**Kick-off: self-driving disinfection mist robot for hospital corridors**

Our customer rents disinfection equipment to hospitals and clinics. It wants a robot that drives itself along corridors and leaves a fine disinfectant mist behind. Units move between sites by van, strangers fill them, and trolleys hit them. We plan 200 a year.

**Work**
- Carries 18 litres of water-based, mildly corrosive disinfectant.
- Gives at least 1.5 litres an hour of soft mist, all round, from at least 1.2 m up, reaching 2 m.
- Runs 3.5 hours on a charge: 0.3 m/s at work, 1.2 m/s between jobs.
- Climbs 1:12 ramps and crosses 8 mm door strips, on dry and wet floors.

**Size**
- Within 700 x 500 mm and 1.5 m high; turns on the spot in a 0.9 m circle.
- Under 60 kg dry, for two people at a kerb.

**Safety and abuse**
- Emergency stop to ISO 13850, at least 0.6 m above the floor. After a stop or power failure at working speed it halts within 100 mm, and it must not run away on a ramp.
- A dead robot can be pushed by hand.
- Withstands 300 N from a trolley below 0.5 m and 100 N from someone leaning on the screen. A 20 N push at the outlets knocks nothing off.

**Service and interfaces**
- The tank comes off without tools; the battery comes out with hand tools.
- The customer's docks press on two contacts at the rear, centred 118 and 140 mm above the floor.

**Money**
- Factory cost of about €3,500, with no more than €20,000 of tooling.

We have a general fabrication shop with machining, welding, sheet work, printing and painting. Outside suppliers cover castings, forgings, plastics moulding of every kind, rubber, springs, extrusions and circuit boards.

# The design

The energy budget comes first. A 25.6 V, 30 Ah pack holds 768 Wh, so 3.5 hours leaves about 219 W for everything. That settles how I make mist. Air-atomizing nozzles need a compressor, which could take the whole budget and adds noise. Ultrasonic discs take about 23 W each with their oscillators, and are quiet. I take six 20 mm discs, for an estimated 2 litres an hour, and a 2 W fan to carry the mist. The whole robot then averages 200 W.

**Turning in 0.9 m**

I put the two drive wheels at mid-length and a castor near each corner. The farthest point is the screen, 347 mm behind the axle and 107 mm off centre, so the robot sweeps a 0.73 m circle. With the drive axle moved forward to the front castors, the same corner would be 562 mm away and sweep 1.12 m. That layout is out.

Six wheels on a rigid base lose grip wherever the floor bends. The castors are 410 mm apart lengthways, so the crest or foot of a 1:12 ramp moves the floor at mid-length by 205 x tan 2.38° = 8.5 mm. The drive wheels therefore get 10 mm of travel each way. Each axle is clamped in a milled aluminium carrier on two 12 mm posts with linear ball bushes.

Two springs of 1.1 N/mm, compressed 64 mm, press each wheel down with 141 N. Adding the drive units' own weight, the two tyres together carry about 350 N. More preload would grip better, but the dry robot weighs only about 440 N, which leaves some 90 N for four castors. The battery lies over the axle to help, yet the front pair stays nearly unloaded when the tank is empty.

The full robot, 63 kg, needs 51 N for the slope and about 12 N for rolling. That is 2.5 N m a wheel at an 80 mm radius. A direct-drive hub motor gives 4.7 N m rated and 12 N m peak, and at 180 rpm the 160 mm wheel does 1.5 m/s. A worm gearmotor would be cheaper, but it locks when dead, and the robot has to be pushed. At the foot of a ramp the springs relax to 122 N a wheel; with a wet friction of 0.3 the tyres still hold about 94 N against the 63 N needed.

If half the full weight lands on one wheel, 310 N acts 30 mm outside the carrier. The hollow C45 axle, 13 mm across its flats there, sees about 30 MPa.

The hub motor has no holding brake. Relays take each motor off the driver and short its phases whenever the stop is pressed or the power fails. At an estimated 375 N per m/s, the stop from 0.3 m/s takes 63 x 0.3 / 375 = 50 mm. A toggle under the rear edge opens the short, so that a dead robot rolls.

**A base that carries 18 litres over a slot**

The chassis plate is 8 mm aluminium, laser-cut. It is thick enough to tap M6 directly, so castors, bridges and brackets need no nuts. It weighs 3.5 kg; the same plate in steel would weigh about 10 kg. A 2 mm steel tub below carries the posts' feet.

The hood is 1.2 mm steel, folded and welded. At 200 a year, moulded panels would use up the tooling money. The lidar needs to see forward and to both sides, so a slot runs 250 mm back from the nose. The atomizer's front feet stand above that slot, and I don't want the nose to carry them. A deck frame of 30 mm square tube takes them instead. Half the 27 kg atomizer, 132 N, stands 75 mm ahead of the slot's end; over two rails that is about 3 MPa.

Three posts rise behind the deck frame and carry the screen head, whose cables run inside the middle post. A 100 N lean on the head, 0.6 m above the deck, puts about 11 MPa in the two 40 mm outer posts, and up to about 40 MPa in the channels that plug them into the deck rails.

**Keeping the liquid in its place**

The discs want a constant shallow depth, and the tank has to come off by hand. So the tank sits on an open basin and feeds it through a float valve. The 50 g float weighs 0.49 N and acts over 80 mm against 16 mm, so it lifts the poppet with about 2.5 N. Spring, weight and head hold the poppet shut with 1.7 N, also when the tank is lifted away.

A valve can weep, and 18 litres in a hospital corridor is not acceptable. The tank is therefore airtight and breathes through one pipe that ends 9 mm above the working level. Rising liquid shuts the pipe, and the tank then hangs on its own vacuum. I estimate that another litre comes down, into room for 1.8.

Tank and housing are hollow shapes about 360 mm square. Injection moulding would need several large tools and a welded seam. Polypropylene, rotomoulded 4 mm thick and then milled open, suits both the liquid and the tooling limit. Other wetted parts are mostly PP, PVC and 316 stainless steel, turned or cut from stock at this volume.

A cone under the tank gathers the mist into a chimney and a 75 mm PVC tube. Four arms of 21 mm bore leave the hub, whose 42 mm bore has their combined area. Condensate runs back the same way. The tube pulls out of an O-ring, and the tank lifts off and forward under the head. Its legs hang in the basin's corners, so a push on the tube jams them against the walls before the tank can tip off.

The discs' transistors are screwed to a finned sink in the inlet air.

**Building and opening it**

Motors go into their carriers, and carriers and posts into the chassis. The electronics are wired on the open chassis, and then the hood comes down over everything. Frame and head follow, then the atomizer, held by two screws from inside the base. The rear panel then closes the base, and tank, covers and tube go on last.

For service, four screws free that panel. Two more release the battery saddle, which slides out rearwards with the pack and power board. Six screws from below free the hood. To empty the basin, a hose goes on the drain under the base and the plug is pulled.

**Where it stands against the brief**

- Footprint: met, inside 700 x 500 mm. 624 mm long and 374 mm wide, or about 426 mm with the castors swung out.
- Height: met, 1,348 mm of 1,500. Turning circle: met, 0.73 m of 0.9.
- Dry mass: 45 kg by estimate, to be weighed. If it comes out lighter, the springs must be softened.
- 18 litres: met, with the level 12 mm below the top of the window.
- Mist rate, all-round spread and 2 m reach: to be tested. Outlet height: met; the lowest lip is at 1,324 mm.
- 3.5 hours: 768 Wh / 200 W = 3.8 h on paper; to be tested.
- Speeds: met by the motor's rating, 1.5 m/s at most. Ramp: met by calculation for the full robot, wet and dry; empty, the front castors lift at the crest, where the springs push 4 x 1.1 x 8.5 = 37 N harder. The ballast named below must hold them down, which is to be tested.
- 8 mm strip: I estimate 163 N from rest. Dry grip is about 210 N, so that is to be tested. Wet grip is about 105 N: missed from a standstill, and it needs a run-up. The drive program must back off and take one whenever it stalls there; whether that carries the full robot over a wet strip is to be tested.
- Stop within 100 mm: 50 to 60 mm estimated on a level floor, to be tested.
- Ramp without power: missed. It creeps on at an estimated 0.1 m/s, to be tested, so it neither halts nor parks there. Each wheel needs a spring-applied brake with a hand release. The base must grow wider for it, as hub and carrier are only 7.5 mm apart, 1.5 mm at the bearing boss, and both coils together must stay within the 219 - 200 = 19 W to spare.
- Pushing by hand: met, with the brake release pulled; full, it takes about 12 N on the level.
- Emergency stop height: met. The button on the rear panel, near its relays, is at 194 mm and alone would miss the 600 mm by 406 mm, so a second one stands on the head, at 1,107 mm. Their contacts are in series, and either button stops the robot. Behind both red heads the white sheet is painted yellow, as ISO 13850 asks; the model leaves that out. The standard also wants performance level c or better, still to be worked out for the stop circuit.
- Dock contacts: met, at 118 and 140 mm. The lower stop button's face lies 2 mm behind them, so the dock can't press it.
- Trolley, 300 N: about 17 MPa in the middle of the front deck rail; dents in the hood and the atomizer's housing, and tipping lengthways when full, are to be tested. Pushed sideways 0.5 m up, even the full robot tips at 618 x 0.145 / 0.5 = 179 N, before its tyres slide on a dry floor: missed in that direction. Head-on, with its wheels held, an empty one tips at 441 x 0.205 / 0.5 = 181 N at most: missed too. A full one tips at 618 x 0.205 / 0.5 = 253 N at most, unless its tyres slide first. Screen, 100 N: low stress in posts and channels; the head's sheet, and tipping forward when empty, are to be tested. With the weight over the axle it would tip at 441 x 0.205 / 1.02 = 89 N; how far back the weight lies must be worked out. Pushed sideways at the screen, though, an empty robot tips at 441 x 0.145 / 1.02 = 63 N: missed in that direction. Against tipping, omni wheels set farther out must replace the castors, with ballast low in the nose; ramp and strip must then be reworked, and tipping, footprint, turning circle and dry mass worked out again. Outlets, 20 N: to be tested.
- Tank without tools and battery with hand tools: met.
- Van: lashing points and road shocks have yet to be worked out.
- Filling by strangers: spills in the filling well run into the tank. A cap left off loses the vacuum, so a warning for it must be devised.
- Cost and tooling: not costed; both must be priced against €3,500 and €20,000 before release. Rotomoulding, folded sheet and parts cut from stock serve them.

Two weak spots remain. With an empty tank the nose lifts in a hard stop while reversing, so the drive program must back at 0.1 m/s at most; how far the nose still lifts then is to be tested. It also has no bumper and no obstacle sensor facing rearwards. It needs a bumper front and rear that trips the stop, and a rear sensor. The bumpers' travel has to be worked out, and a port for the sensor, as the computer's six are taken.

The model below doesn't have the wheel brakes, the omni wheels with their ballast, the bumpers and the rear sensor yet, and can't be released without them.

design.py (build123d, millimetres) builds the pieces and their assembly, and ends with product, the parts list, where each made piece names the folder of its shop programs. Its other words: bodies: what moves as one, the first standing still; joins: how the copies of a body hold; joints: a tree, each at 0 in the pose drawn; stops: copies that meet at the end of a range; followers: pushed along until they touch; rolls: how it runs on the floor; springs: their two ends; cables: drawn only; order: each copy with the way it comes from, and how far; show: about six seconds of the product at work; along: threaded on before the wire is fixed; carries: the load of its use; yearly: how many are made in a year; spec: the ratings, loads, sizes and flows of such a product; drives: what moves each axis; tools: tool points with their payload. Part 1 of 4:

FILE: design.py
"""Mist disinfection robot: a differential-drive base, an ultrasonic atomizer with its tank and mist tube, and a screen head on a rear frame.

The front is toward -y; the origin lies on the floor between the drive wheels."""

import functools
import math

from build123d import *


CLEAR = {3: 3.4, 4: 4.5, 5: 5.5, 6: 6.6}  # clearance holes, ISO 273 medium
CLINCH_HOLE = {4: 5.4, 5: 6.4, 6: 8.7}  # holes for self-clinching nuts
STANDOFF_HOLE, STANDOFF_L = 4.2, 8  # M3 self-clinching standoffs
PITCH = {3: 0.5, 4: 0.7, 5: 0.8, 6: 1, 10: 1.5}
LEAD_IN, TIP_ROOM, INSERT_D = 0.5, 8, 5  # chamfers, holes that clear a screw's tip, M4 heat-set inserts
EDGE_BREAK = 0.3  # on the cut edges of the large sheets, where a hand meets them; the smaller ones are tumbled
SKIN, BRACKET_T, BOARD_T = 1.2, 2, 1.6  # covers, brackets and circuit boards


def four(x, y):
    """The corners of a hole pattern about its middle."""
    return [(-x, -y), (x, -y), (x, y), (-x, y)]


def moved(to, pattern):
    return [(to[0] + x, to[1] + y) for x, y in pattern]


# Base
SIDE, END = 185, 275  # half its width and half its length
PLATE_Z, PLATE_T = 100, 8  # thick enough to be tapped M6
PLATE_TOP = PLATE_Z + PLATE_T
HOOD_TOP, CORNER_R = 370, 20
SLOT_LOW, SLOT_HIGH, SLOT_END = 213, 265, -25  # the lidar's slot
PANEL_T, PANEL_LAP = 2, 3  # the rear panel takes the blow on the stop button, and its foot leans on the plate
INSIDE, NOSE, BACK = SIDE - SKIN, END - SKIN, END - PANEL_T
HOOD_LIP, RELIEF = 20, 1.5  # inward flanges
HOOD_SCREWS = [(s * 173, y) for y in (-146, 146, 257) for s in (-1, 1)]
PANEL_SCREWS = [(s * 173, z) for z in (135, 340) for s in (-1, 1)]
WINDOW_W, WINDOW_H, WINDOW_Z, WINDOW_T, WINDOW_LAP = 84, 33, 136, 2, 5
WHEEL_WELL = (64, 168, 88)  # inner edge, outer edge and half the length
GUARD_X, GUARD_Y, GUARD_Z, GUARD_LIP = 178, 105, 35, 22
GUARD_FLOOR = GUARD_Z + BRACKET_T
GUARD_GAP = 2 * BRACKET_T + 1  # each wall ends this short of the corner
GUARD_SCREWS = four(140, 118)
ARCH_W, ARCH_SPAN, ARCH_H, ARCH_FOOT, ARCH_NOTCH = 55, WHEEL_WELL[2] + 2, 66, 17, (40, 8)  # inside sizes; 4 over the tyre at full bump, and notched for the hub
ARCH_SCREWS, ARCH_LIP = [(0, s * (ARCH_SPAN + 10)) for s in (-1, 1)], 13  # the hood's lip is cut back to this, to pass the arches
RELEASE_AT, RELEASE_BODY, RELEASE_PIVOT, RELEASE_TILT = (88, 250), (33, 36, 24), 7.8, 13  # the brake release's lever hangs under the rear edge

# Castors
CASTORS = four(145, 205)
CASTOR_D, CASTOR_W, CASTOR_TRAIL, CASTOR_RIM = 75, 25, 30, 54
CASTOR_PLATE, CASTOR_HOLES = (67, 77, 3), four(25.75, 30.75)
CASTOR_HUB, CASTOR_SHEET, CASTOR_AXLE, CASTOR_RACE, CASTOR_RACE_H = 32, 2.5, 8, 50, 9
CASTOR_SCREWS = [(x + u, y + v) for x, y in CASTORS for u, v in CASTOR_HOLES]
CASTOR_TURNS = [round(math.degrees(math.atan2(y, x))) + 90 for x, y in CASTORS]  # the way each wheel trails while the robot turns on the spot

# Hub motor, along its axle from the tyre's middle outward
WHEEL_D, WHEEL_W, WHEEL_X, TYRE_R = 160, 45, 140, 7
GUARD_WELL, GUARD_WELL_X = (WHEEL_W + 7, WHEEL_D - 4, 6), WHEEL_X - 0.5  # the tyre's opening in the guard
TREAD_GROOVES, TREAD_R = 30, 2  # across the tyre, for wet floors
SHELL_D, SHELL_BORE, SHELL_FLOOR, SHELL_POCKET = 134, 116, 10, (21, 53, 8.5)
COVER_D, COVER_T, COVER_SPIGOT, COVER_BOSS_D, COVER_BOSS_H = 133, 4, 2, 46, 6
SHELL_MOUTH = COVER_T - WHEEL_W / 2
COVER_FACE = SHELL_MOUTH + COVER_SPIGOT
COVER_PCD, COVER_SCREWS, COVER_THREAD = 125, 6, 10
OUTER_BEARING, INNER_BEARING = (15, 32, 9, 20.4), (17, 35, 10, 22.8)  # 6002 and 6003, both sealed: bore, outside, width, inner ring
BEARING_RELIEF, BEARING_GRIP, BEARING_PLAY = 28, 0.02, 0.3  # the seats of the outer rings are N7; the play keeps the cover screws from loading the balls
MAGNET_BORE, MAGNET_L, STATOR_D, STATOR_L, STATOR_TEETH, STATOR_BORE = 104, 22, 103, 20, 27, 19
AXLE_D, AXLE_FLATS, AXLE_END, AXLE_COLLAR, AXLE_SEAT, AXLE_SEAT_Z = 16, 13, -76, 22, STATOR_BORE - 0.03, -7
AXLE_BORE, AXLE_BORE_L, AXLE_PORT, AXLE_PORT_Z = 9, 68, 7, -11.75
KEY_W, KEY_L, KEY_DEPTH, KEY_Z = 6, 14, 3.5, 1.5  # DIN 6885 A

# Suspension
AXLE_Z, TRAVEL = WHEEL_D / 2, 10
CARRIER_X, CARRIER_W, CARRIER_L, CARRIER_LOW, CARRIER_HIGH = 90, 40, 124, -29, 37
CAP_L, CAP_T, CAP_SCREW_Y, CAP_GAP, CAP_THREAD = 54, 10, 18, 0.3, 14
POST_D, POST_Y, POST_TOP, POST_THREAD = 12, 45, 196, 14
BUSH_D, BUSH_L, BUSH_PLAY = 21, 30, 0.02  # sealed linear ball bushes LM12UU, bonded in reamed bores
STOP_D, STOP_BORE = 25, 15
REBOUND_L = AXLE_Z + CARRIER_LOW - TRAVEL - GUARD_FLOOR
SPRING_D, SPRING_WIRE, SPRING_COILS, SPRING_FREE = 32, 2.2, 8, 143  # 1.1 N/mm: 141 N a wheel, the most that leaves weight on all four castors with the tank empty, and still 119 N at full droop
SPRING_L = POST_TOP - AXLE_Z - CARRIER_HIGH
BRIDGE_T, BRIDGE_W, BRIDGE_SPAN, BRIDGE_FOOT, BRIDGE_SCREW_Y = 4, 40, 94, 33, 116

# Battery and electronics in the base
BATTERY, BATTERY_Y, BATTERY_LEAD = (128, 350, 90), -5, (150, 45)  # it lies over the drive axle
PAD_T, PAD_SQUEEZE, TOP_PAD, TOP_PAD_X, SIDE_PAD = 6, 1, (15, 200), 35, (80, 16, 3)
SADDLE_W, SADDLE_PLAY, SADDLE_FOOT, SADDLE_LIP = 88, 2, 27, 25
SADDLE_SPAN = BATTERY[1] / 2 + SADDLE_PLAY
SADDLE_H = BATTERY[2] + PAD_T - PAD_SQUEEZE
SADDLE_SCREWS = four(28, SADDLE_SPAN + 16)
CLEAT_D, CLEAT_NECK, CLEAT_GAP, CLEAT_H = 18, 10, BRACKET_T + 1, 6
POWER_BOARD, POWER_Y, POWER_HOLES = (150, 190), 77, [(x, y) for y in (-89, -8, 83) for x in (-56, 56)]
POWER_Z = PLATE_TOP + SADDLE_H + STANDOFF_L
POWER_PLUGS = {"battery": (62, 70), "drives": (61, -24), "mist": (61, -60), "dock": (25, 86), "stop": (2, 88), "reset": (-13, 88), "power": (-24, 88), "gauge": (-37, 88),
               "beacon": (-68, 66), "head": (-68, 46), "head stop": (-40, 50), "computer": (-68, -25), "link": (-68, -40), "atomizer": (66, -76), "left motor": (14, -74.5), "right motor": (-42, -74.5),
               "left release": (14, -61.5), "right release": (-42, -61.5)}
PEGS, PEG_D = [(-10.9, -3), (10.9, -3)], 3  # of the motors' Mega-Fit sockets
COMPUTER, COMPUTER_AT, COMPUTER_EAR, COMPUTER_HOLES = (84, 104, 46), (-120, -198), 12, four(22, 58)
PORTS = [(x, z) for z in (15, 29) for x in (22, 0, -22)]
DRIVER, DRIVER_HOLES, DRIVER_AT, DRIVER_UP = (97, 150, 31), four(40, 65), (160, 180), 54  # on edge in the rear left bay, its terminals facing inward
MOUNT_L, MOUNT_FOOT, MOUNT_H, MOUNT_SCREWS = 144, 48, 102, [(-40, -28), (-40, 28)]
BEACON_HOLE = (-85, 255)
LIDAR_Y, LIDAR_W, LIDAR_BASE_H, LIDAR_D, LIDAR_H, LIDAR_Z = -222, 66, 42, 54, 75, 183
LIDAR_HOLES = four(25, 22)
STAND_SPAN, STAND_FOOT, STAND_W, STAND_SCREWS = 48, 26, 60, four(65, 18)
DEPTH_CAMERA, DEPTH_Y, DEPTH_HOLES = (90, 25, 25), -247, (-22.5, 22.5)
ANGLE_W, ANGLE_FOOT, ANGLE_H, ANGLE_SCREWS = 60, 28, 42, [(-18, 19), (18, 19)]

# Rear panel
STOP_AT, STOP_HOLE, STOP_TRAVEL = (80, 194), 22.3, 5
STOP_WELL, STOP_SINK, STOP_HEAD = (60, 54), 24, 30  # fingers have 12 round the head to twist it free; it lies 2 behind the charging contacts, so that the dock cannot press it
VENT, VENT_GRID, VENT_Z = (20, 2), (6, 0, 30, 1), 287
BUTTONS, PANEL_HOLE, BUTTON_TRAVEL = [(-117, 194), (-79, 194)], 16.2, 2.5
GAUGE_Z, GAUGE_FACE, GAUGE_BODY = 202, (62, 42, 2), (58, 38, 20)
BLOCK_W, BLOCK_H, BLOCK_T, BLOCK_Z = 120, 95, 16, 116
BLOCK_SCREWS, BLOCK_THREAD = [(s * 50, v) for v in (2, 36) for s in (-1, 1)], 10
CONTACT_L, CONTACT_W, CONTACT_T, CONTACT_SINK, CONTACT_ROWS, CONTACT_PITCH = 80, 10, 6, 5, (2, 24), 50
CONTACT_SCREWS = [(s * CONTACT_PITCH / 2, v) for v in CONTACT_ROWS for s in (-1, 1)]
CONTACT_POSTS, CONTACT_POST = [(0, v) for v in CONTACT_ROWS], (8, 18)  # each terminal is clamped to its bar through a brass post, with no plastic in the stack
LUG_T, LUG_L, LUG_SLEEVE, LOCK_WASHER = 0.8, 18.3, 4.9, (7.6, 4.1, 0.9)  # M4 ring terminals and DIN 127 B washers
LUG_WINDOW, LUG_WINDOW_Z = (76, 40, 4), 130  # keeps the live screws and their terminals off the panel
BEACONS, BEACON_L = [(-15, -31), (15, -31)], 20
BLOCK_SLOT, BLOCK_SLOT_UP = (20, 5, 2), 38  # a shallow slot over the contacts

# Deck frame and rear frame
RAIL, UPRIGHT, TUBE_WALL, TUBE_R = 30, 40, 1.5, 3
DECK_FRONT, DECK_TOP, FRAME_TOP = -160, HOOD_TOP + RAIL, 950
FRAME_FRONT, FRAME_Y, UPRIGHT_X = END - UPRIGHT, END - UPRIGHT / 2, SIDE - UPRIGHT / 2
UPRIGHT_L = FRAME_TOP - UPRIGHT - HOOD_TOP
SILL_L = SIDE - UPRIGHT - RAIL / 2
RAIL_X, RAIL_Z, SILL_X = SIDE - RAIL / 2, HOOD_TOP + RAIL / 2, (RAIL + SILL_L) / 2
DECK_BOLT_Y, ACCESS_D = (-45, 140), 12
FRAME_BOLTS = [(s * RAIL_X, y) for y in DECK_BOLT_Y for s in (-1, 1)] + [(s * SILL_X, FRAME_Y) for s in (-1, 1)]
TONGUE_SCREW_Y = (188, 218)
TONGUE_L, TONGUE_H, TONGUE_W, TONGUE_PLAY = 70, RAIL - 2 * TUBE_WALL - 0.6, 14, 0.3
GUSSET_L, GUSSET_R, GUSSET_TIP = 45, 42, 3
PLUG_Y, PLUG_HOLE = 98, 10  # drain for the coating bath
GROMMET, WIDE_GROMMET, PORT_BUSH = (20, 16), (33, 27), (AXLE_PORT - 0.1, 6)  # hole and bore
UPSTAND = 22  # of the deck's grommets, above what is spilt there
DUCT_D = GROMMET[0] + 1

# Head, in y and the height above the frame
HEAD_W = 214
HEAD_LINE = [(324, 0), (347, 14), (284, 118), (187, 118), (157, 0)]  # under the screen, screen, roof, face
HEAD_H = HEAD_LINE[2][1]
HEAD_SCREWS, HEAD_LIP, TRAY_Y = [(s * 95, y) for y in (185, 300) for s in (-1, 1)], 21, (162, 321)
SCREEN_GLASS, SCREEN_BODY = (192, 111, 2.5), (165, 100, 16)  # a 7 inch module, lit over 154 x 86
CLAMP_W, CLAMP_SPAN, CLAMP_X, CLAMP_SCREW = 20, 53, 50, 25
SCREEN_FOAM, SCREEN_GAP = 1.5, 1  # the gasket under the glass, free and fitted
FACE_H, FACE_T = 120, 3
EYE_D, EYE_X, EYE_UP, PUPIL = 50, 49, 14, (5, 3)
SMILE_W, SMILE_UP, SMILE_SAG, SMILE_T = 28, -26, 7, 3
SPEAKER_D, SPEAKER_HOLE, SPEAKER_UP = 40, 35, -30
TURRET_D, TURRET_H, TURRET_Y, TURRET_BORE, SKY_D, SKY_T = 65, 52, 235, 52, 58, 2
TURRET_PCD, TURRET_THREAD, SKY_CAMERA, SKY_HOLES, SKY_LEAD = 58.5, 8, (30, 30, 24), [(-11, 0), (11, 0)], 8
ANTENNA_X, SERVICE_Y, SMALL_HOLE = -72, 302, 12.2
HEAD_STOP_X = 68  # the upper stop button, on the roof: 20 from the turret for fingers, and lower than the ceiling camera's window

# Atomizer, in x and y about the mist tube and in heights above the floor
ATOM_Y, ATOM_W, ATOM_L, ATOM_LOW, ATOM_TOP = 40, 360, 370, 410, 780
SIDE_R, EDGE_R, WALL, DRAFT = 30, 14, 4, 2
RIM_Z, SEAM_R = 552, 2
GASKET_T, GASKET_W, GASKET_SINK, GASKET_SQUEEZE = 4, 8, 1.2, 1.3  # soft closed-cell foam, as the full tank presses it
GASKET_LINE = (ATOM_W - 20, ATOM_L - 20, 8)  # along its middle
SHOULDER_Z = RIM_Z - GASKET_SINK + GASKET_T - GASKET_SQUEEZE
SKIM = 0.8  # stock on the tank's shoulder: the gasket lies between two milled faces
TRAY, SHELF_Z, SPIGOT_PLAY, SPIGOT_Z = (318, 328, 22), 526, 2, 541
BASIN, BASIN_Y, BASIN_Z = (280, 192, 22), -34, 458
CONE_D, CONE_TOP, CHIMNEY_D, WAIST_Z = 220, 660, 70, 690  # the mould parts at the chimney's waist
RECESS_W, RECESS_FRONT, RECESS_R, COVER_SHEET = 296, -132, 25, 4
RECESS_Z = ATOM_TOP - COVER_SHEET
GRIP_Z, GRIP_DEEP, LID_LIP, LID_PLAY = 738, 16, 20, 2.5
LID_SEAM = 0.6  # the cover is in halves, so that it comes off past the mist tube
FILLER_D, FILLER_AT = 80, (92, -57)  # over the strainer
FILL_WELL, FILL_Y, FILL_Z = (280, 244, 25), 15, RECESS_Z - 5  # under the cover: what is spilt in filling runs into the tank
SIGHT_W, SIGHT_H, SIGHT_Z = 20, 134, 654  # the level window is smoked, and the liquid shows through it
DIAL_W, DIAL_H, DIAL_T, DIAL_R, DIAL_Z, DIAL_PLAY = 142, 95, 2, 5, 497, 0.4
KNOB_D, KNOB_H, KNOB_Z, KNOB_GAP, LAMP_Z = 40, 20, 501, 1, 532
KNOB_RECESS, KNOB_BORE_L, KNOB_SCREW_Z = (16, 3), 16, 10
POT_SHAFT, POT_FLAT, POT_HOLE, POT_TAB, POT_TURN, LAMP_HOLE = 6, 1.5, 7.3, 7.8, 300, 3.1
GRILLE_W, GRILLE_H, GRILLE_T, GRILLE_Z, GRILLE_SCREWS = 164, 100, 2, 492, four(76, 44)
SLAT, SLAT_GRID, INLET = (40, 4), (48, 7.5, 3, 11), (138, 80, 8)
NOTCH, NOTCH_UP = (26, 10), 32  # for a fingertip, over the short middle column
FILTER_T = 6  # open-cell foam
HATCH, BOTTOM = (270, 250, 20), (320, 304, 20)  # the housing's service opening and the plate that shuts it
FEET, FOOT_D, FOOT_PIN, FOOT_PIN_L, FOOT_SINK, FOOT_PLAY = four(120, 140), 28, 20, RAIL - TUBE_WALL, 30.5, 1  # the pin reaches the tube's far wall
HOLD_D, HOLD_THREAD, HOLD_SCREWS = 10, 25, [(x, ATOM_Y + y) for x, y in FEET[2:]]  # from inside the base into the rear feet
FOOT_H = ATOM_LOW - BRACKET_T - DECK_TOP
DISCS, DISC_THREAD, WET_SEAL, WET_SQUEEZE = [(x, y) for y in (-32, 14) for x in (-44, 0, 44)], 30, 1.5, 0.3
LEVEL_AT, LEVEL_THREAD = (-105, -85), 8
FAN_AT, FAN_W, FAN_T, FAN_BORE, FAN_HOLES = (-105, 113), 80, 25, 76, four(35.75, 35.75)
RISER = (86, 6, 8)  # width, height and corner radius
TANK_LEGS, TANK_LEG_D, TANK_LEG_TIP = [(x, BASIN_Y + y) for x, y in four(125, 81)], 20, 4
TANK_LEG_L = SPIGOT_Z - BASIN_Z - 4  # they hang clear of the basin's floor
SOCKETS, SUPPLY_HOLE = [(105, 0), (105, -50)], 20.2  # GX20-2 for the supply and GX16-4 for the signals: neither plug fits the other's socket
MIST_BOARD, MIST_AT, MIST_HOLES = (170, 96), (0, 27), [*four(79, 42), (0, -42), (0, 0)]
MIST_Z = ATOM_LOW - BRACKET_T + STANDOFF_L
STAGES = [24 * (k - 2.5) for k in range(len(DISCS))]  # the x of each disc's oscillator
MIST_PLUGS = {**{f"disc {k}": (x, 10) for k, x in enumerate(STAGES, 1)}, "supply": (76, -18), "signal": (68, -40), "knob": (24, -40), "lamp": (-24, -40), "level": (-43, -40), "fan": (-69, -40)}
WEEP_AT, WEEP_D = (-105, 100), 6  # under the fan

# The oscillators' transistors are screwed, with thermal paste, to a sink that faces the air inlet.
# At full mist their 35 W warm its 0.13 m2 to about 52 C in a room of 25 C, and their cases to 61 C
TRANSISTOR, TRANSISTOR_Y, TRANSISTOR_BACK, TRANSISTOR_TAB, TRANSISTOR_HOLE_Z = (10.2, 4.7, 16), 45.5, 3, 2.7, 16  # TO-220F, insulated
LEAD_PITCH, LEAD_HOLE, LEAD_SHOULDER = 2.54, 1.2, 3.3
SINK_BASE, SINK_H, FINS, FIN_T, FIN_PITCH, FIN_L, FIN_ROOT = 6, 80, 19, 2, 8, 40, 2
SINK_Y, SINK_THREAD = MIST_AT[1] + TRANSISTOR_Y + TRANSISTOR_BACK, 8
SINK_SCREWS = [(6 * FIN_PITCH * k, SINK_BASE / 2) for k in (-1, 0, 1)]
SINK_TAPS = [(x, MIST_Z + BOARD_T + TRANSISTOR_HOLE_Z - ATOM_LOW) for x in STAGES]

# The tank is airtight, and breathes only through a pipe that ends 9 above the working level. Should the valve weep, the rising liquid shuts that pipe
# and the tank hangs on its own vacuum: about 1 L more comes down, and the basin has room for 1.8 L under the fan's mouth
BREATHER_AT, BREATHER_D, BREATHER_WALL, BREATHER_LOW, BREATHER_GAP = (-120, -45), 12, 2, 504, 4
BREATHER_TOP = FILL_Z - WALL - BREATHER_GAP  # close under the roof, so that a tank filled to the brim does not flood the basin

# The basin has no open way out. With its plug pulled it empties through the deck drain, whose end takes a 25 mm hose
DRAIN_AT, DRAIN_D, DRAIN_WALL, DRAIN_END = (-115, 0), 20, 2, 386
DRAIN_LEAD = (0.5, 1.5)  # width and depth of the lead-in for the plug's O-ring, ISO 3601-2
DRAIN_PLUG_H, DRAIN_PLUG_SPIGOT, DRAIN_PLUG_GROOVE = 50, (15.6, 14), (13.5, 2)  # for an O-ring 13 x 1.5
DECK_DRAIN_D, DECK_DRAIN_WALL, DECK_DRAIN_R, DECK_DRAIN_END = 25, 1.5, 50, 80
DECK_DRAIN_NECK, DECK_DRAIN_JOG, DECK_DRAIN_HOLE = 70, 105, 30  # it steps back at 45 degrees, past the suspension
DECK_DRAIN_AT = (DRAIN_AT[0], ATOM_Y + DRAIN_AT[1])

# Float valve. Spring, weight and a full tank hold the poppet down with 1.7 N; the sinking float lifts it with up to 2.6 N,
# and keeps about 34 mm of liquid over the discs. Sizes along the poppet from the tank's underside
VALVE_AT, VALVE_FLANGE, VALVE_BOSS, VALVE_BARREL, VALVE_NOSE = (110, -85), (30, 3), (20, 9), (16, 19), (7, 25.5)
VALVE_BORE, VALVE_RIM, VALVE_FLOOR, VALVE_PORT, VALVE_PORT_Z = 10, 0.4, -14, 6, -9.5
STEM_D, STEM_TIP, POPPET_D, POPPET_T, SEAL_T, SEAL_SQUEEZE = 4, -37, 16, 3, 2, 0.35  # the seat's narrow rim bites about 0.35 into the soft seal
RETAINER_Z, WASHER_T, CLIP_D, CLIP_T = -31, 0.8, 3.2, 0.6
VALVE_SPRING_D, VALVE_SPRING_WIRE, VALVE_SPRING_FREE, VALVE_SPRING_COILS = 8.5, 0.5, 20, 6
VALVE_SPRING_L = -VALVE_BARREL[1] - RETAINER_Z
STRAINER_D, STRAINER_H, STRAINER_SEAT, STRAINER_GROOVE = 19.6, 18, (18, 3), (17.2, 1.5)
LEVER_W, LEVER_H, LEVER_TAIL, FLOAT_ARM, FLOAT_D, FLOAT_L, FLOAT_SWING = 8, 10, 16, (80, 20), 52, 44, 10
FLOAT_STEP = 6  # three holes for the float set the level
TAPPET_H, TAPPET_HEAD = 12, (16, 3.5)  # DIN 653; set 4 mm either way to suit the two mouldings, and locked
PIVOT = (VALVE_AT[0], VALVE_AT[1] + LEVER_TAIL, SPIGOT_Z + STEM_TIP - TAPPET_H - LEVER_H / 2)
FORK_W, FORK_L, FORK_OVER, FORK_SLOT, PIN_D, PIN_PLAY = 24, 16, 7, 8.6, 4, 0.4
FORK_FLOOR = round(FORK_L / 2 * math.tan(math.radians(FLOAT_SWING)) + LEVER_H / 2 / math.cos(math.radians(FLOAT_SWING)), 1)  # below the pivot; its edges stop the lever

# Mist tube, of metric PVC pipe
PIPE_D, PIPE_WALL, PIPE_TOP = 75, 2.5, 1270
COLLAR_D, COLLAR_RIM, COLLAR_NECK, COLLAR_CONE, COLLAR_H = 124, 15, 86, 35, 41
COLLAR_SEAT, COLLAR_SPIGOT, COLLAR_BORE = 8, 15, 62
RING_CORD, RING_GROOVE, RING_Z = 2, (78.6, 2.8), 32  # one O-ring 75 x 2, squeezed a tenth, seals the pipe and lets it slide at about 35 N
PIPE_LOW, PIPE_LEAD = FILL_Z + COLLAR_SEAT, 1.2
PIPE_SOCKET = (70.5, 21)  # bored for the hub, as the raw bore is anywhere from 69 to 70.3
HUB_H, HUB_R, HUB_SPIGOT, HUB_ROOF, HUB_VENT = 46, 8, 20, 9, 12
HUB_BORE = 42  # as wide as the four arms together; it leaves 2 of wall behind their sockets
ARM_D, ARM_WALL, ARM_RISE, ARM_TURN, ARM_ROOT, ARM_SEAT, ARM_TIP = 25, 2, 17, 60, 10, 28, 190
ARM_WAYS = [Vector(math.cos(math.radians(ARM_RISE)), 0, math.sin(math.radians(ARM_RISE))).rotate(Axis.Z, ARM_TURN + 90 * k) for k in range(4)]

UP = (Align.CENTER, Align.CENTER, Align.MIN)
DOWN = (Align.CENTER, Align.CENTER, Align.MAX)
CUT = Mode.SUBTRACT


def inset(points, t):
    """The line that runs t to the left of the points."""
    path = [Vector(p) for p in points]
    lefts = [Vector(0, 0, 1).cross((b - a).normalized()) for a, b in zip(path, path[1:])]
    return [p + (m + n) * (t / (1 + m.dot(n))) for p, m, n in zip(path, lefts[:1] + lefts, lefts + lefts[-1:])]


def strip(t, *points, r=None):
    """The section of a sheet t thick, with its metal left of the points, bent to an inside radius r (or t)."""
    path, other = [Vector(p) for p in points], inset(points, t)
    with BuildSketch() as section:
        Polygon(*path, *other[::-1], align=None)
        for a, b, c, twin in zip(path, path[1:], path[2:], other[1:]):
            outside, inside = (b, twin) if (b - a).cross(c - b).Z > 0 else (twin, b)
            fillet(section.vertices().sort_by_distance(outside)[0], (r or t) + t)
            fillet(section.vertices().sort_by_distance(inside)[0], r or t)
    return section.sketch


def hat(t, span, height, foot):
    """The section of a hat bracket: half its clear span, its clear height, and each foot from the inside of its leg."""
    return strip(t, (-span - foot, 0), (-span, 0), (-span, height), (span, height), (span, 0), (span + foot, 0))


def half_section(*points):
    """The face to be turned about z, from (diameter, z) corners; a third number is a chamfer, or a radius if negative."""
    with BuildSketch() as section:
        Polygon(*[(p[0] / 2, p[1]) for p in points], align=None)
        for d, z, size in (p for p in points if len(p) == 3):
            corner = section.vertices().sort_by_distance((d / 2, z))[0]
            chamfer(corner, size) if size > 0 else fillet(corner, -size)
    return Plane.XZ * section.sketch


def tube_section(w, h):
    with BuildSketch() as section:
        RectangleRounded(w, h, TUBE_R)
        RectangleRounded(w - 2 * TUBE_WALL, h - 2 * TUBE_WALL, TUBE_R - TUBE_WALL, mode=CUT)
    return section.sketch


def facing(origin, way, x=None):
    """The place whose z points this way."""
    return Plane(origin, x_dir=x or ((0, 1, 0) if abs(Vector(way).X) > 0.99 else (1, 0, 0)), z_dir=way).location


def sleeve(d, bore, length):
    with BuildPart() as part:
        Cylinder(d / 2, length, align=UP)
        Hole(bore / 2)
    return part.part


def slope(a, b):
    """The plane on the head's outside between two corners of its outline; its y points up the slope."""
    middle, run = (Vector(0, *a) + Vector(0, *b)) / 2, Vector(0, *b) - Vector(0, *a)
    return Plane(middle, x_dir=(-1 if run.Z > 0 else 1, 0, 0), z_dir=(0, run.Z, -run.Y))


SCREEN_PLANE, FACE_PLANE = slope(*HEAD_LINE[1:3]), slope(*HEAD_LINE[3:5])
PUPILS = [(s * (EYE_X - PUPIL[0]), EYE_UP + PUPIL[1]) for s in (-1, 1)]


# Chassis

PLATE_TAPS = {6: CASTOR_SCREWS + four(CARRIER_X, BRIDGE_SCREW_Y),
              5: GUARD_SCREWS + [(x, BATTERY_Y + y) for x, y in SADDLE_SCREWS],
              4: [(x, LIDAR_Y + y) for x, y in STAND_SCREWS] + [(x, DEPTH_Y + y) for x, y in ANGLE_SCREWS] + moved(COMPUTER_AT, COMPUTER_HOLES) + moved(DRIVER_AT, MOUNT_SCREWS)
              + moved((WHEEL_X, 0), ARCH_SCREWS) + moved((-WHEEL_X, 0), ARCH_SCREWS)}


def make_chassis_plate():
    inner, outer, reach = WHEEL_WELL
    with BuildPart() as plate:
        with BuildSketch() as outline:
            Rectangle(2 * SIDE - 4, 2 * END - 4)
            fillet(outline.vertices().group_by(Axis.Y)[0], CORNER_R - 2)
            fillet(outline.vertices().group_by(Axis.Y)[-1], 3)
            with GridLocations(inner + outer, 0, 2, 1):
                RectangleRounded(outer - inner, 2 * reach, 6, mode=CUT)
        extrude(amount=PLATE_T)
        for d, places in PLATE_TAPS.items():
            with Locations(*places):
                Hole(d / 2)
        with Locations(*HOOD_SCREWS):
            Hole(CLEAR[5] / 2)
        with Locations(BEACON_HOLE):
            Hole(GROMMET[0] / 2)
        with Locations(DECK_DRAIN_AT), Locations((0, DECK_DRAIN_JOG)):
            Hole(DECK_DRAIN_HOLE / 2)
        with Locations(RELEASE_AT):
            Hole(SMALL_HOLE / 2)
    return plate.part


def make_wheel_guard():
    """The black tub under the base: it carries the feet of the guide posts."""
    t, h, y = BRACKET_T, PLATE_Z - GUARD_Z, GUARD_Y - BRACKET_T
    with BuildPart() as guard:
        ends = strip(t, (GUARD_Y + GUARD_LIP, h), (y, h), (y, t), (-y, t), (-y, h), (-GUARD_Y - GUARD_LIP, h))
        extrude(Plane.YZ * ends, amount=GUARD_X - GUARD_GAP, both=True)
        sides = strip(t, (-GUARD_X, h), (-GUARD_X, 0), (GUARD_X, 0), (GUARD_X, h))
        extrude(Plane.XZ * sides, amount=GUARD_Y - GUARD_GAP, both=True)
        with BuildSketch():
            with GridLocations(2 * GUARD_WELL_X, 0, 2, 1):
                RectangleRounded(*GUARD_WELL)
        extrude(amount=t, mode=CUT)
        with Locations(*four(CARRIER_X, POST_Y)):
            Hole(CLEAR[6] / 2)
        with Locations(*GUARD_SCREWS):
            Hole(CLEAR[5] / 2)
        with Locations(*four(CARRIER_X, BRIDGE_SCREW_Y)):
            Hole(TIP_ROOM / 2)
    return guard.part


def make_wheel_arch():
    """Shuts the tyre off from the electronics: what it throws runs back down through the guard."""
    x, (wide, high) = ARCH_W / 2, ARCH_NOTCH
    with BuildPart() as arch:
        extrude(Plane.YZ * hat(SKIN, ARCH_SPAN, ARCH_H, ARCH_FOOT), amount=x - SKIN - 0.5, both=True)
        extrude(Plane.XZ * strip(SKIN, (-x, 0), (-x, ARCH_H), (x, ARCH_H), (x, 0)), amount=ARCH_SPAN - SKIN - 0.5, both=True)
        with BuildSketch(Plane.YZ):
            RectangleRounded(wide, 2 * high, 5)
        extrude(amount=-ARCH_W, mode=CUT)
        with Locations(*ARCH_SCREWS):
            Hole(CLEAR[4] / 2)
    return arch.part


def make_driver_mount():
    with BuildPart() as mount:
        extrude(Plane.XZ * strip(BRACKET_T, (-MOUNT_FOOT, 0), (0, 0), (0, MOUNT_H)), amount=MOUNT_L / 2, both=True)
        with Locations(*MOUNT_SCREWS, *[facing((0, y, DRIVER_UP + z), (1, 0, 0)) for z, y in DRIVER_HOLES]):
            Hole(CLEAR[4] / 2)
    return mount.part


def make_spring_bridge():
    with BuildPart() as bridge:
        extrude(Plane.YZ * hat(BRIDGE_T, BRIDGE_SPAN, POST_TOP - PLATE_TOP, BRIDGE_FOOT), amount=BRIDGE_W / 2, both=True)
        with Locations(*[(0, s * y) for y in (POST_Y, BRIDGE_SCREW_Y) for s in (-1, 1)]):
            Hole(CLEAR[6] / 2)
    return bridge.part


def make_battery_saddle():
    """Holds the battery and carries the power board. Its front foot slides under two cleats, so that all three come out at the rear."""
    t, x = BRACKET_T, BATTERY[0] / 2 + SADDLE_PLAY
    with BuildPart() as saddle:
        extrude(Plane.YZ * hat(t, SADDLE_SPAN, SADDLE_H, SADDLE_FOOT), amount=SADDLE_W / 2, both=True)
        lips = strip(t, (-x, SADDLE_H - SADDLE_LIP), (-x, SADDLE_H), (x, SADDLE_H), (x, SADDLE_H - SADDLE_LIP))
        extrude(Plane.XZ * lips, amount=SADDLE_SPAN - 3 * t, both=True)
        with Locations(*SADDLE_SCREWS[2:]):
            Hole(CLEAR[5] / 2)
        with BuildSketch():
            with Locations(*[(x, y - SADDLE_FOOT / 2) for x, y in SADDLE_SCREWS[:2]]):
                SlotCenterToCenter(SADDLE_FOOT, CLEAT_NECK + 1, rotation=90)
        extrude(amount=t, mode=CUT)
        with Locations((0, POWER_Y - BATTERY_Y)), Locations(*POWER_HOLES):
            Hole(STANDOFF_HOLE / 2)
    return saddle.part


def make_saddle_cleat():
    with BuildPart() as cleat:
        revolve(half_section((CLEAR[5], 0), (CLEAT_NECK, 0), (CLEAT_NECK, CLEAT_GAP), (CLEAT_D, CLEAT_GAP, 2), (CLEAT_D, CLEAT_H), (CLEAR[5], CLEAT_H)), Axis.Z)
    return cleat.part


def make_battery_pad():
    with BuildPart() as pad:
        with BuildSketch():
            RectangleRounded(*TOP_PAD, 3)
        extrude(amount=PAD_T)
    return pad.part


def make_side_pad():
    with BuildPart() as pad:
        with BuildSketch():
            RectangleRounded(*SIDE_PAD[:2], 3)
        extrude(amount=SIDE_PAD[2])
    return pad.part


def make_lidar_stand():
    with BuildPart() as stand:
        extrude(Plane.XZ * hat(BRACKET_T, STAND_SPAN, LIDAR_Z - PLATE_TOP - BRACKET_T, STAND_FOOT), amount=STAND_W / 2, both=True)
        with Locations(*STAND_SCREWS):
            Hole(CLEAR[4] / 2)
        with Locations(*LIDAR_HOLES):
            Hole(CLEAR[3] / 2)
    return stand.part


def make_camera_angle():
    with BuildPart() as angle:
        extrude(Plane.YZ * strip(BRACKET_T, (0, ANGLE_H), (0, 0), (ANGLE_FOOT, 0)), amount=ANGLE_W / 2, both=True)
        with Locations(*ANGLE_SCREWS):
            Hole(CLEAR[4] / 2)
        with Locations(*[facing((x, 0, WINDOW_Z - PLATE_TOP), (0, 1, 0)) for x in DEPTH_HOLES]):
            Hole(CLEAR[3] / 2)
    return angle.part


def circuit_board(size, holes, pegs, peg_d):
    with BuildPart() as board:
        with BuildSketch():
            RectangleRounded(*size, 3)
            for peg in pegs:
                with Locations(peg):
                    Circle(peg_d / 2, mode=CUT)
        extrude(amount=BOARD_T)
        with Locations(*holes):
            Hole(1.6)
    return board.part


def make_power_board():
    return circuit_board(POWER_BOARD, POWER_HOLES, moved(POWER_PLUGS["left motor"], PEGS) + moved(POWER_PLUGS["right motor"], PEGS), PEG_D)


def make_mist_board():
    return circuit_board(MIST_BOARD, MIST_HOLES, [(x + k * LEAD_PITCH, TRANSISTOR_Y) for x in STAGES for k in (-1, 0, 1)], LEAD_HOLE)


# Hub motor and suspension

def make_hub_shell():
    seat, width = OUTER_BEARING[1] - BEARING_GRIP, OUTER_BEARING[2]
    top, ledge = WHEEL_W / 2, SHELL_FLOOR + width + BEARING_PLAY
    inner, outer, deep = SHELL_POCKET
    with BuildPart() as shell:
        revolve(half_section((0, top), (SHELL_D, top, 1), (SHELL_D, SHELL_MOUTH, LEAD_IN), (SHELL_BORE, SHELL_MOUTH, LEAD_IN), (SHELL_BORE, SHELL_FLOOR),
                             (seat, SHELL_FLOOR, LEAD_IN), (seat, ledge), (BEARING_RELIEF, ledge), (BEARING_RELIEF, ledge + 1), (0, ledge + 1)), Axis.Z)
        with BuildSketch(Plane.XY.offset(SHELL_FLOOR)):  # room for the winding
            Circle(outer)
            Circle(inner, mode=CUT)
        extrude(amount=deep, mode=CUT)
        with Locations((0, 0, SHELL_MOUTH)), PolarLocations(COVER_PCD / 2, COVER_SCREWS):
            Cylinder(2, COVER_THREAD, align=UP, mode=CUT)
    return shell.part


def make_hub_cover():
    seat, width = INNER_BEARING[1] - BEARING_GRIP, INNER_BEARING[2]
    back, ledge, spigot = -WHEEL_W / 2, COVER_FACE - width, SHELL_BORE - 0.04
    with BuildPart() as cover:
        revolve(half_section((BEARING_RELIEF, back - COVER_BOSS_H), (COVER_BOSS_D, back - COVER_BOSS_H, 1), (COVER_BOSS_D, back), (COVER_D, back, LEAD_IN), (COVER_D, SHELL_MOUTH),
                             (spigot, SHELL_MOUTH), (spigot, COVER_FACE, LEAD_IN), (seat, COVER_FACE, LEAD_IN), (seat, ledge), (BEARING_RELIEF, ledge)), Axis.Z)
        with PolarLocations(COVER_PCD / 2, COVER_SCREWS):
            Hole(CLEAR[4] / 2)
    return cover.part


def make_axle():
    """Stands still: the stator is keyed to it, and the cable runs through it."""
    big, small = INNER_BEARING[0], OUTER_BEARING[0]
    start, tip = COVER_FACE - INNER_BEARING[2] - LEAD_IN, SHELL_FLOOR + OUTER_BEARING[2]
    with BuildPart() as axle:
        revolve(half_section((AXLE_BORE, AXLE_END), (AXLE_D, AXLE_END, LEAD_IN), (AXLE_D, start - 1), (big, start), (big, COVER_FACE), (AXLE_COLLAR, COVER_FACE),
                             (AXLE_COLLAR, AXLE_SEAT_Z), (AXLE_SEAT, AXLE_SEAT_Z), (AXLE_SEAT, SHELL_FLOOR, LEAD_IN), (small, SHELL_FLOOR), (small, tip, LEAD_IN), (0, tip),
                             (0, AXLE_END + AXLE_BORE_L), (AXLE_BORE, AXLE_END + AXLE_BORE_L)), Axis.Z)
        with Locations(*[(0, s * AXLE_FLATS, CARRIER_X - WHEEL_X) for s in (-1, 1)]):
            Box(2 * AXLE_D, AXLE_FLATS, CARRIER_W + 0.2, mode=CUT)
        with BuildSketch(Plane.YZ.offset(AXLE_SEAT / 2 - KEY_DEPTH)):
            with Locations((0, KEY_Z)):
                SlotOverall(KEY_L, KEY_W, rotation=90)
        extrude(amount=KEY_W, mode=CUT)
        with Locations(facing((0, 0, AXLE_PORT_Z), (1, 0, 0))):
            Cylinder(AXLE_PORT / 2, AXLE_COLLAR, align=UP, mode=CUT)
    return axle.part


def make_tyre():
    with BuildPart() as tyre:
        revolve(half_section((SHELL_D, -WHEEL_W / 2), (WHEEL_D, -WHEEL_W / 2, -TYRE_R), (WHEEL_D, WHEEL_W / 2, -TYRE_R), (SHELL_D, WHEEL_W / 2)), Axis.Z)
        with PolarLocations(WHEEL_D / 2, TREAD_GROOVES, start_angle=360 / TREAD_GROOVES / 4):
            Cylinder(TREAD_R, WHEEL_W, mode=CUT)
    return tyre.part


def make_carrier():
    """Slides on two posts; the axle lies by its flats in the groove across it."""
    seat = AXLE_FLATS / 2 - CAP_GAP
    with BuildPart() as carrier:
        with Locations((0, 0, CARRIER_LOW)):
            Box(CARRIER_W, CARRIER_L, CARRIER_HIGH - CARRIER_LOW, align=UP)
        with Locations((0, 0, seat)):
            Box(CARRIER_W, CAP_L + 2, CARRIER_HIGH, align=UP, mode=CUT)
        with Locations((0, 0, -AXLE_FLATS / 2)):
            Box(CARRIER_W, AXLE_D + 0.2, AXLE_FLATS, align=UP, mode=CUT)
        with Locations(Pos(0, 0, CARRIER_HIGH), facing((0, 0, CARRIER_LOW), (0, 0, -1))), GridLocations(0, 2 * POST_Y, 1, 2):
            CounterSinkHole(BUSH_D / 2, BUSH_D / 2 + LEAD_IN, counter_sink_angle=90)
        with Locations((0, 0, seat)), GridLocations(0, 2 * CAP_SCREW_Y, 1, 2):
            Cylinder(3, CAP_THREAD, align=DOWN, mode=CUT)
    return carrier.part


def make_axle_cap():
    with BuildPart() as cap:
        Box(CARRIER_W, CAP_L, CAP_T, align=UP)
        with GridLocations(0, 2 * CAP_SCREW_Y, 1, 2):
            Hole(CLEAR[6] / 2)
    return cap.part


def make_guide_post():
    """Its screws are tightened with the carrier on it, which sets the two posts parallel and at their pitch."""
    d, length = POST_D - 0.01, POST_TOP - GUARD_FLOOR  # linear shafting, h6 over its chrome
    with BuildPart() as post:
        revolve(half_section((0, POST_THREAD), (6, POST_THREAD), (6, 0), (d, 0, LEAD_IN), (d, length, LEAD_IN), (6, length), (6, length - POST_THREAD), (0, length - POST_THREAD)), Axis.Z)
    return post.part


def make_bump_sleeve():
    return sleeve(STOP_D, STOP_BORE, SPRING_L - TRAVEL)


def make_rebound_ring():
    return sleeve(STOP_D, STOP_BORE, REBOUND_L)


def make_wheel_spring():
    return sleeve(SPRING_D, SPRING_D - 2 * SPRING_WIRE, SPRING_L)


# Hood: four sheets, welded and ground smooth. Six screws from below free it, to reach computer, lidar and depth camera.

def make_hood_wall():
    """Both sides and the lower front, from one blank."""
    start, stop, bend = -END + CORNER_R + 5, BACK - 6, BACK - 2 * SKIN
    low, notch = PLATE_TOP + 2 * SKIN + 1, PLATE_TOP + 5
    with BuildPart() as wall:
        with BuildSketch(Plane.YZ.offset(INSIDE)) as side:
            Polygon((start - RELIEF, low), (stop, low), (stop, notch), (bend, notch), (bend, HOOD_TOP), (-END, HOOD_TOP), (-END, SLOT_HIGH),
                    (SLOT_END, SLOT_HIGH), (SLOT_END, SLOT_LOW), (start - RELIEF, SLOT_LOW), align=None)
            fillet(side.vertices().sort_by_distance((-END, HOOD_TOP))[0], 2 * SKIN)
        extrude(amount=SKIN)
        extrude(Plane.XZ.offset(-start) * strip(SKIN, (SIDE - HOOD_LIP, PLATE_TOP), (SIDE, PLATE_TOP), (SIDE, notch)), amount=stop - start, dir=(0, 1, 0))
        with BuildSketch(Plane((SIDE - HOOD_LIP, 0, PLATE_TOP))):
            RectangleRounded(2 * (HOOD_LIP - ARCH_LIP), 2 * (ARCH_SPAN + ARCH_FOOT + 5), 3)
        extrude(amount=SKIN, mode=CUT)
        extrude(Plane.XY.offset(notch) * strip(SKIN, (SIDE, stop), (SIDE, BACK), (SIDE - HOOD_LIP, BACK)), amount=HOOD_TOP - 3 - notch, dir=(0, 0, 1))
        mirror(about=Plane.YZ)
        front = strip(SKIN, (-SIDE, start - RELIEF), (-SIDE, -END), (SIDE, -END), (SIDE, start - RELIEF), r=CORNER_R - SKIN)
        extrude(Plane.XY.offset(PLATE_TOP) * front, amount=SLOT_LOW - PLATE_TOP, dir=(0, 0, 1))
        with BuildSketch(Plane.XZ.offset(END)):
            with Locations((0, WINDOW_Z)):
                RectangleRounded(WINDOW_W - 2 * WINDOW_LAP, WINDOW_H - 2 * WINDOW_LAP, 2)
        extrude(amount=-SKIN, mode=CUT)
        with Locations(*[(x, y, PLATE_TOP) for x, y in HOOD_SCREWS]):
            Hole(CLINCH_HOLE[5] / 2, 2 * SKIN)
        with Locations(*[facing((x, BACK, z), (0, 1, 0)) for x, z in PANEL_SCREWS]):
            Hole(CLINCH_HOLE[4] / 2, 2 * SKIN)
    return wall.part


def make_hood_top():
    """The top, folded down to form the nose."""
    with BuildPart() as top:
        extrude(Plane.YZ * strip(SKIN, (BACK, 0), (-END, 0), (-END, SLOT_HIGH - HOOD_TOP)), amount=INSIDE, both=True)
        with Locations(*FRAME_BOLTS):
            Hole(CLINCH_HOLE[6] / 2)
        with Locations((0, FRAME_Y)):
            Hole(GROMMET[0] / 2)
        with Locations(*[(x, ATOM_Y + y) for x, y in SOCKETS]):
            Hole(WIDE_GROMMET[0] / 2)
        with Locations(DECK_DRAIN_AT):
            Hole(DECK_DRAIN_D / 2 - DECK_DRAIN_WALL)
        with Locations(*HOLD_SCREWS):
            Hole(HOLD_D / 2 + FOOT_PLAY)
    return top.part


def make_deck_drain():
    """Takes what is let out of the basin, or spilt between the deck rails, down through the base."""
    neck, jog, length = DECK_DRAIN_NECK, DECK_DRAIN_JOG, HOOD_TOP - SKIN - DECK_DRAIN_END
    with BuildPart() as drain:
        with BuildLine(Plane.YZ) as path:
            FilletPolyline((0, 0), (0, -neck), (jog, -neck - jog), (jog, -length), radius=DECK_DRAIN_R)
        with BuildSketch():
            Circle(DECK_DRAIN_D / 2)
            Circle(DECK_DRAIN_D / 2 - DECK_DRAIN_WALL, mode=CUT)
        sweep(path=path.wire())
    return drain.part


def make_slot_roof():
    with BuildPart() as roof:
        extrude(Plane.YZ * strip(SKIN, (-NOSE, 0), (SLOT_END, 0), (SLOT_END, SLOT_LOW - SLOT_HIGH)), amount=INSIDE, both=True)
    return roof.part


def make_slot_floor():
    with BuildPart() as floor:
        with BuildSketch() as outline:
            with Locations((0, -NOSE)):
                Rectangle(2 * INSIDE, NOSE + SLOT_END + SKIN, align=(Align.CENTER, Align.MIN))
            fillet(outline.vertices().group_by(Axis.Y)[0], CORNER_R - SKIN)
            with Locations((0, LIDAR_Y)):
                RectangleRounded(LIDAR_W + 3, LIDAR_W + 3, 6, mode=CUT)
        extrude(amount=-SKIN)
    return floor.part


def make_sensor_window():
    with BuildPart() as window:
        with BuildSketch():
            RectangleRounded(WINDOW_W, WINDOW_H, 2)
        extrude(amount=WINDOW_T)
    return window.part


def make_rear_panel():
    with BuildPart() as panel:
        with BuildSketch(Plane.XZ):
            with Locations((0, HOOD_TOP)):
                RectangleRounded(2 * INSIDE, HOOD_TOP - PLATE_TOP + PANEL_LAP, 1.5, align=(Align.CENTER, Align.MAX))
            with Locations((0, GAUGE_Z)):
                Rectangle(GAUGE_BODY[0] + 0.4, GAUGE_BODY[1] + 0.4, mode=CUT)
            with Locations(STOP_AT):
                Circle(STOP_WELL[1] / 2, mode=CUT)
            with Locations((0, VENT_Z)), GridLocations(*VENT_GRID):
                SlotOverall(*VENT, rotation=90, mode=CUT)
            with Locations(*BUTTONS):
                Circle(PANEL_HOLE / 2, mode=CUT)
            with Locations(*PANEL_SCREWS, *[(x, BLOCK_Z + v) for x, v in BLOCK_SCREWS]):
                Circle(CLEAR[4] / 2, mode=CUT)
            with Locations((0, LUG_WINDOW_Z)):
                RectangleRounded(*LUG_WINDOW, mode=CUT)
        extrude(amount=PANEL_T)
    return panel.part


def make_stop_well():
    (d, bore), rim = STOP_WELL, STOP_SINK - PANEL_T
    with BuildPart() as well:
        revolve(half_section((STOP_HOLE, -PANEL_T), (d, -PANEL_T), (d, rim), (bore, rim), (bore, 0, -1), (STOP_HOLE, 0)), Axis.Z)
    return well.part

def make_charging_block():
    with BuildPart() as block:
        with BuildSketch():
            RectangleRounded(BLOCK_W, BLOCK_H, 4)
        extrude(amount=BLOCK_T)
        with BuildSketch(Plane.XY.offset(BLOCK_T)):
            with Locations(*[(0, v) for v in CONTACT_ROWS]):
                SlotOverall(CONTACT_L + 0.4, CONTACT_W + 0.4)
        extrude(amount=-CONTACT_SINK, mode=CUT)
        with BuildSketch(Plane.XY.offset(BLOCK_T)):
            with Locations((0, BLOCK_SLOT_UP)):
                SlotOverall(*BLOCK_SLOT[:2])
        extrude(amount=-BLOCK_SLOT[2], mode=CUT)
        with Locations(*CONTACT_SCREWS):
            Hole(CLEAR[4] / 2)
        with Locations(*CONTACT_POSTS):
            Hole(CONTACT_POST[0] / 2 + 0.1)
        with Locations(*BEACONS):
            Hole(SMALL_HOLE / 2)
        with Locations(*BLOCK_SCREWS):
            Cylinder(2, BLOCK_THREAD, align=UP, mode=CUT)
    return block.part


def make_charging_contact():
    with BuildPart() as contact:
        with BuildSketch():
            SlotOverall(CONTACT_L, CONTACT_W)
        extrude(amount=CONTACT_T)
        with GridLocations(CONTACT_PITCH / 2, 0, 3, 1):
            Hole(2)
    return contact.part


def make_contact_post():
    d, length = CONTACT_POST
    return sleeve(d, CLEAR[4], length)


# Deck frame and rear frame: welded tube

def deck_rail(side):
    """A side of the deck frame, mitred in front; side is the sign of its x."""
    corner = DECK_FRONT + RAIL / 2
    with BuildPart() as rail:
        extrude(Plane.XZ.offset(-FRAME_FRONT) * tube_section(RAIL, RAIL), amount=FRAME_FRONT - DECK_FRONT + 1, dir=(0, -1, 0))
        split(bisect_by=Plane((0, corner, 0), z_dir=(side, 1, 0)))
        with Locations(*[(0, y) for y in DECK_BOLT_Y]):
            Hole(CLEAR[6] / 2)
            Cylinder(ACCESS_D / 2, RAIL, align=UP, mode=CUT)
        with Locations(*[facing((0, y, 0), (side, 0, 0)) for y in TONGUE_SCREW_Y]):
            Cylinder(CLEAR[4] / 2, RAIL, align=UP, mode=CUT)
        if side < 0:
            with Locations(facing((0, PLUG_Y, 0), (side, 0, 0))):
                Cylinder(PLUG_HOLE / 2, RAIL, align=UP, mode=CUT)
    return rail.part


def make_left_rail():
    return deck_rail(1)


def make_right_rail():
    return deck_rail(-1)


def make_front_rail():
    with BuildPart() as rail:
        extrude(Plane.YZ * tube_section(RAIL, RAIL), amount=SIDE + 1, both=True)
        for side in (-1, 1):
            split(bisect_by=Plane((side * RAIL_X, 0, 0), z_dir=(-side, -1, 0)))
    return rail.part


def make_cross_rail():
    """The atomizer's feet drop into its two holes, which are drilled after welding."""
    with BuildPart() as rail:
        extrude(Plane.YZ * tube_section(RAIL, RAIL), amount=SIDE - RAIL, both=True)
        with GridLocations(2 * FEET[1][0], 0, 2, 1):
            Hole(HOLD_D / 2 + FOOT_PLAY)
            Cylinder(FOOT_PIN / 2 + FOOT_PLAY, RAIL, align=UP, mode=CUT)
    return rail.part


def make_outer_post():
    with BuildPart() as post:
        extrude(tube_section(UPRIGHT, UPRIGHT), amount=UPRIGHT_L)
    return post.part


def make_middle_post():
    """Carries the head's cables."""
    with BuildPart() as post:
        extrude(tube_section(RAIL, UPRIGHT), amount=UPRIGHT_L)
    return post.part


def make_sill():
    with BuildPart() as sill:
        extrude(Plane.YZ * tube_section(UPRIGHT, RAIL), amount=SILL_L / 2, both=True)
        Hole(CLEAR[6] / 2)
        Cylinder(ACCESS_D / 2, RAIL, align=UP, mode=CUT)
    return sill.part


def make_top_rail():
    with BuildPart() as rail:
        extrude(Plane.YZ * tube_section(UPRIGHT, UPRIGHT), amount=SIDE - UPRIGHT, both=True)
        Hole(DUCT_D / 2)
    return rail.part


def make_corner_cheek():
    with BuildPart() as cheek:
        with BuildSketch():
            Circle(UPRIGHT - TUBE_WALL)
            Rectangle(UPRIGHT, UPRIGHT, align=Align.MIN, mode=Mode.INTERSECT)
        extrude(amount=TUBE_WALL)
    return cheek.part


def make_corner_band():
    with BuildPart() as band:
        with BuildSketch():
            Circle(UPRIGHT)
            Circle(UPRIGHT - TUBE_WALL, mode=CUT)
            Rectangle(UPRIGHT, UPRIGHT, align=Align.MIN, mode=Mode.INTERSECT)
        extrude(amount=UPRIGHT / 2, both=True)
    return band.part


def make_tongue():
    """A channel welded to a post while it lies, shimmed, in its own deck rail. It fills the rail's height, so its flanges take a push on the frame and the two screws only keep it in."""
    h = TONGUE_H / 2
    with BuildPart() as tongue:
        extrude(Plane.YZ * strip(BRACKET_T, (-h, TONGUE_W), (-h, 0), (h, 0), (h, TONGUE_W)), amount=TONGUE_L, dir=(-1, 0, 0))
        chamfer(tongue.edges().filter_by(Axis.Y).group_by(Axis.Z)[-1].group_by(Axis.X)[0], 4)
        with Locations(*[(y - FRAME_FRONT, 0) for y in TONGUE_SCREW_Y]):
            Hole(CLINCH_HOLE[4] / 2)
    return tongue.part


def make_gusset():
    with BuildPart() as gusset:
        with BuildSketch():
            with BuildLine():
                Polyline((-GUSSET_L, GUSSET_TIP), (-GUSSET_L, 0), (0, 0), (0, GUSSET_L), (-GUSSET_TIP, GUSSET_L))
                RadiusArc((-GUSSET_TIP, GUSSET_L), (-GUSSET_L, GUSSET_TIP), GUSSET_R)
            make_face()
        extrude(amount=TUBE_WALL / 2, both=True)
    return gusset.part


# Head

def make_head_tray():
    with BuildPart() as tray:
        with BuildSketch():
            with Locations((0, sum(TRAY_Y) / 2)):
                RectangleRounded(HEAD_W - 2, TRAY_Y[1] - TRAY_Y[0], 2)
        extrude(amount=BRACKET_T)
        with Locations(*HEAD_SCREWS):
            Hole(CLEAR[4] / 2)
        with Locations((0, FRAME_Y)):
            Hole(GROMMET[0] / 2)
        with Locations((0, SERVICE_Y)):
            Hole(SMALL_HOLE / 2)
    return tray.part


def make_head_shell():
    with BuildPart() as shell:
        extrude(Plane.YZ * strip(SKIN, *HEAD_LINE), amount=HEAD_W / 2, both=True)
        with BuildSketch(SCREEN_PLANE):
            RectangleRounded(SCREEN_BODY[0] + 1, SCREEN_BODY[1] + 1, 2)
        extrude(amount=-SKIN, mode=CUT)
        with BuildSketch(FACE_PLANE):
            with Locations(*PUPILS):
                Circle(PANEL_HOLE / 2)
            with Locations((0, SPEAKER_UP)):
                Circle(SPEAKER_HOLE / 2)
        extrude(amount=-SKIN, mode=CUT)
        with BuildSketch(Plane((0, TURRET_Y, HEAD_H))):
            Circle(SKY_LEAD / 2)
            with PolarLocations(TURRET_PCD / 2, 3, start_angle=90):
                Circle(CLEAR[3] / 2)
            with Locations(*SKY_HOLES):
                Circle(CLEAR[3] / 2)
            with Locations((HEAD_STOP_X, 0)):
                Circle(STOP_HOLE / 2)
            with Locations((ANTENNA_X, 0)):
                Circle(SMALL_HOLE / 2)
        extrude(amount=-SKIN, mode=CUT)
    return shell.part


def make_left_cheek():
    x, low = HEAD_W / 2, BRACKET_T + 2 * SKIN
    with BuildPart() as cheek:
        with BuildSketch(Plane.YZ.offset(x - SKIN)) as outline:
            corners = inset(HEAD_LINE, SKIN)
            Polygon(*corners, align=None)
            fillet([outline.vertices().sort_by_distance(p)[0] for p in corners[1:-1]], SKIN)
            split(bisect_by=Plane.ZX.offset(low))
        extrude(amount=SKIN)
        extrude(Plane.XZ.offset(-TRAY_Y[0]) * strip(SKIN, (x - HEAD_LIP, BRACKET_T), (x, BRACKET_T), (x, low + 2)), amount=TRAY_Y[1] - TRAY_Y[0], dir=(0, 1, 0))
        with Locations(*HEAD_SCREWS):
            Hole(CLINCH_HOLE[4] / 2)
    return cheek.part


def make_right_cheek():
    with BuildPart() as cheek:
        add(make_left_cheek().mirror(Plane.YZ))
    return cheek.part


def make_face_plate():
    """The speaker sounds through its mouth."""
    with BuildPart() as face:
        with BuildSketch():
            RectangleRounded(HEAD_W, FACE_H, 3)
            with Locations((-EYE_X, EYE_UP), (EYE_X, EYE_UP)):
                Circle(EYE_D / 2 + 0.3, mode=CUT)
            with BuildLine(mode=Mode.PRIVATE) as smile:
                SagittaArc((SMILE_W / 2, SMILE_UP), (-SMILE_W / 2, SMILE_UP), SMILE_SAG)
            SlotArc(smile.edge(), SMILE_T, mode=CUT)
        extrude(amount=FACE_T)
    return face.part


def make_eye():
    with BuildPart() as eye:
        Cylinder(EYE_D / 2, FACE_T, align=UP)
        with Locations((math.hypot(*PUPIL), 0)):
            Hole(PANEL_HOLE / 2)
    return eye.part


def make_screen_clamp():
    deep, shell = SCREEN_BODY[2], SCREEN_GAP + SKIN
    with BuildPart() as clamp:
        section = strip(BRACKET_T, (CLAMP_SPAN, -shell), (CLAMP_SPAN, -deep), (-CLAMP_SPAN, -deep), (-CLAMP_SPAN, -shell))
        extrude(Plane.YZ * section, amount=CLAMP_W / 2, both=True)
        with GridLocations(0, 2 * CLAMP_SCREW, 1, 2):
            Hole(CLEAR[3] / 2)
    return clamp.part


def make_screen_gasket():
    with BuildPart() as gasket:
        with BuildSketch():
            RectangleRounded(SCREEN_GLASS[0] - 2, SCREEN_GLASS[1] - 2, 3)
            RectangleRounded(SCREEN_BODY[0] + 2, SCREEN_BODY[1] + 2, 2, mode=CUT)
        extrude(amount=SCREEN_FOAM)
    return gasket.part


def make_turret():
    ledge = TURRET_H - SKY_T
    with BuildPart() as turret:
        revolve(half_section((TURRET_BORE, 0), (TURRET_D, 0), (TURRET_D, TURRET_H, 1), (SKY_D + 0.4, TURRET_H), (SKY_D + 0.4, ledge), (TURRET_BORE, ledge)), Axis.Z)
        with PolarLocations(TURRET_PCD / 2, 3, start_angle=90):
            Cylinder(1.5, TURRET_THREAD, align=UP, mode=CUT)
    return turret.part


def make_turret_window():
    with BuildPart() as window:
        Cylinder(SKY_D / 2, SKY_T, align=UP)
    return window.part
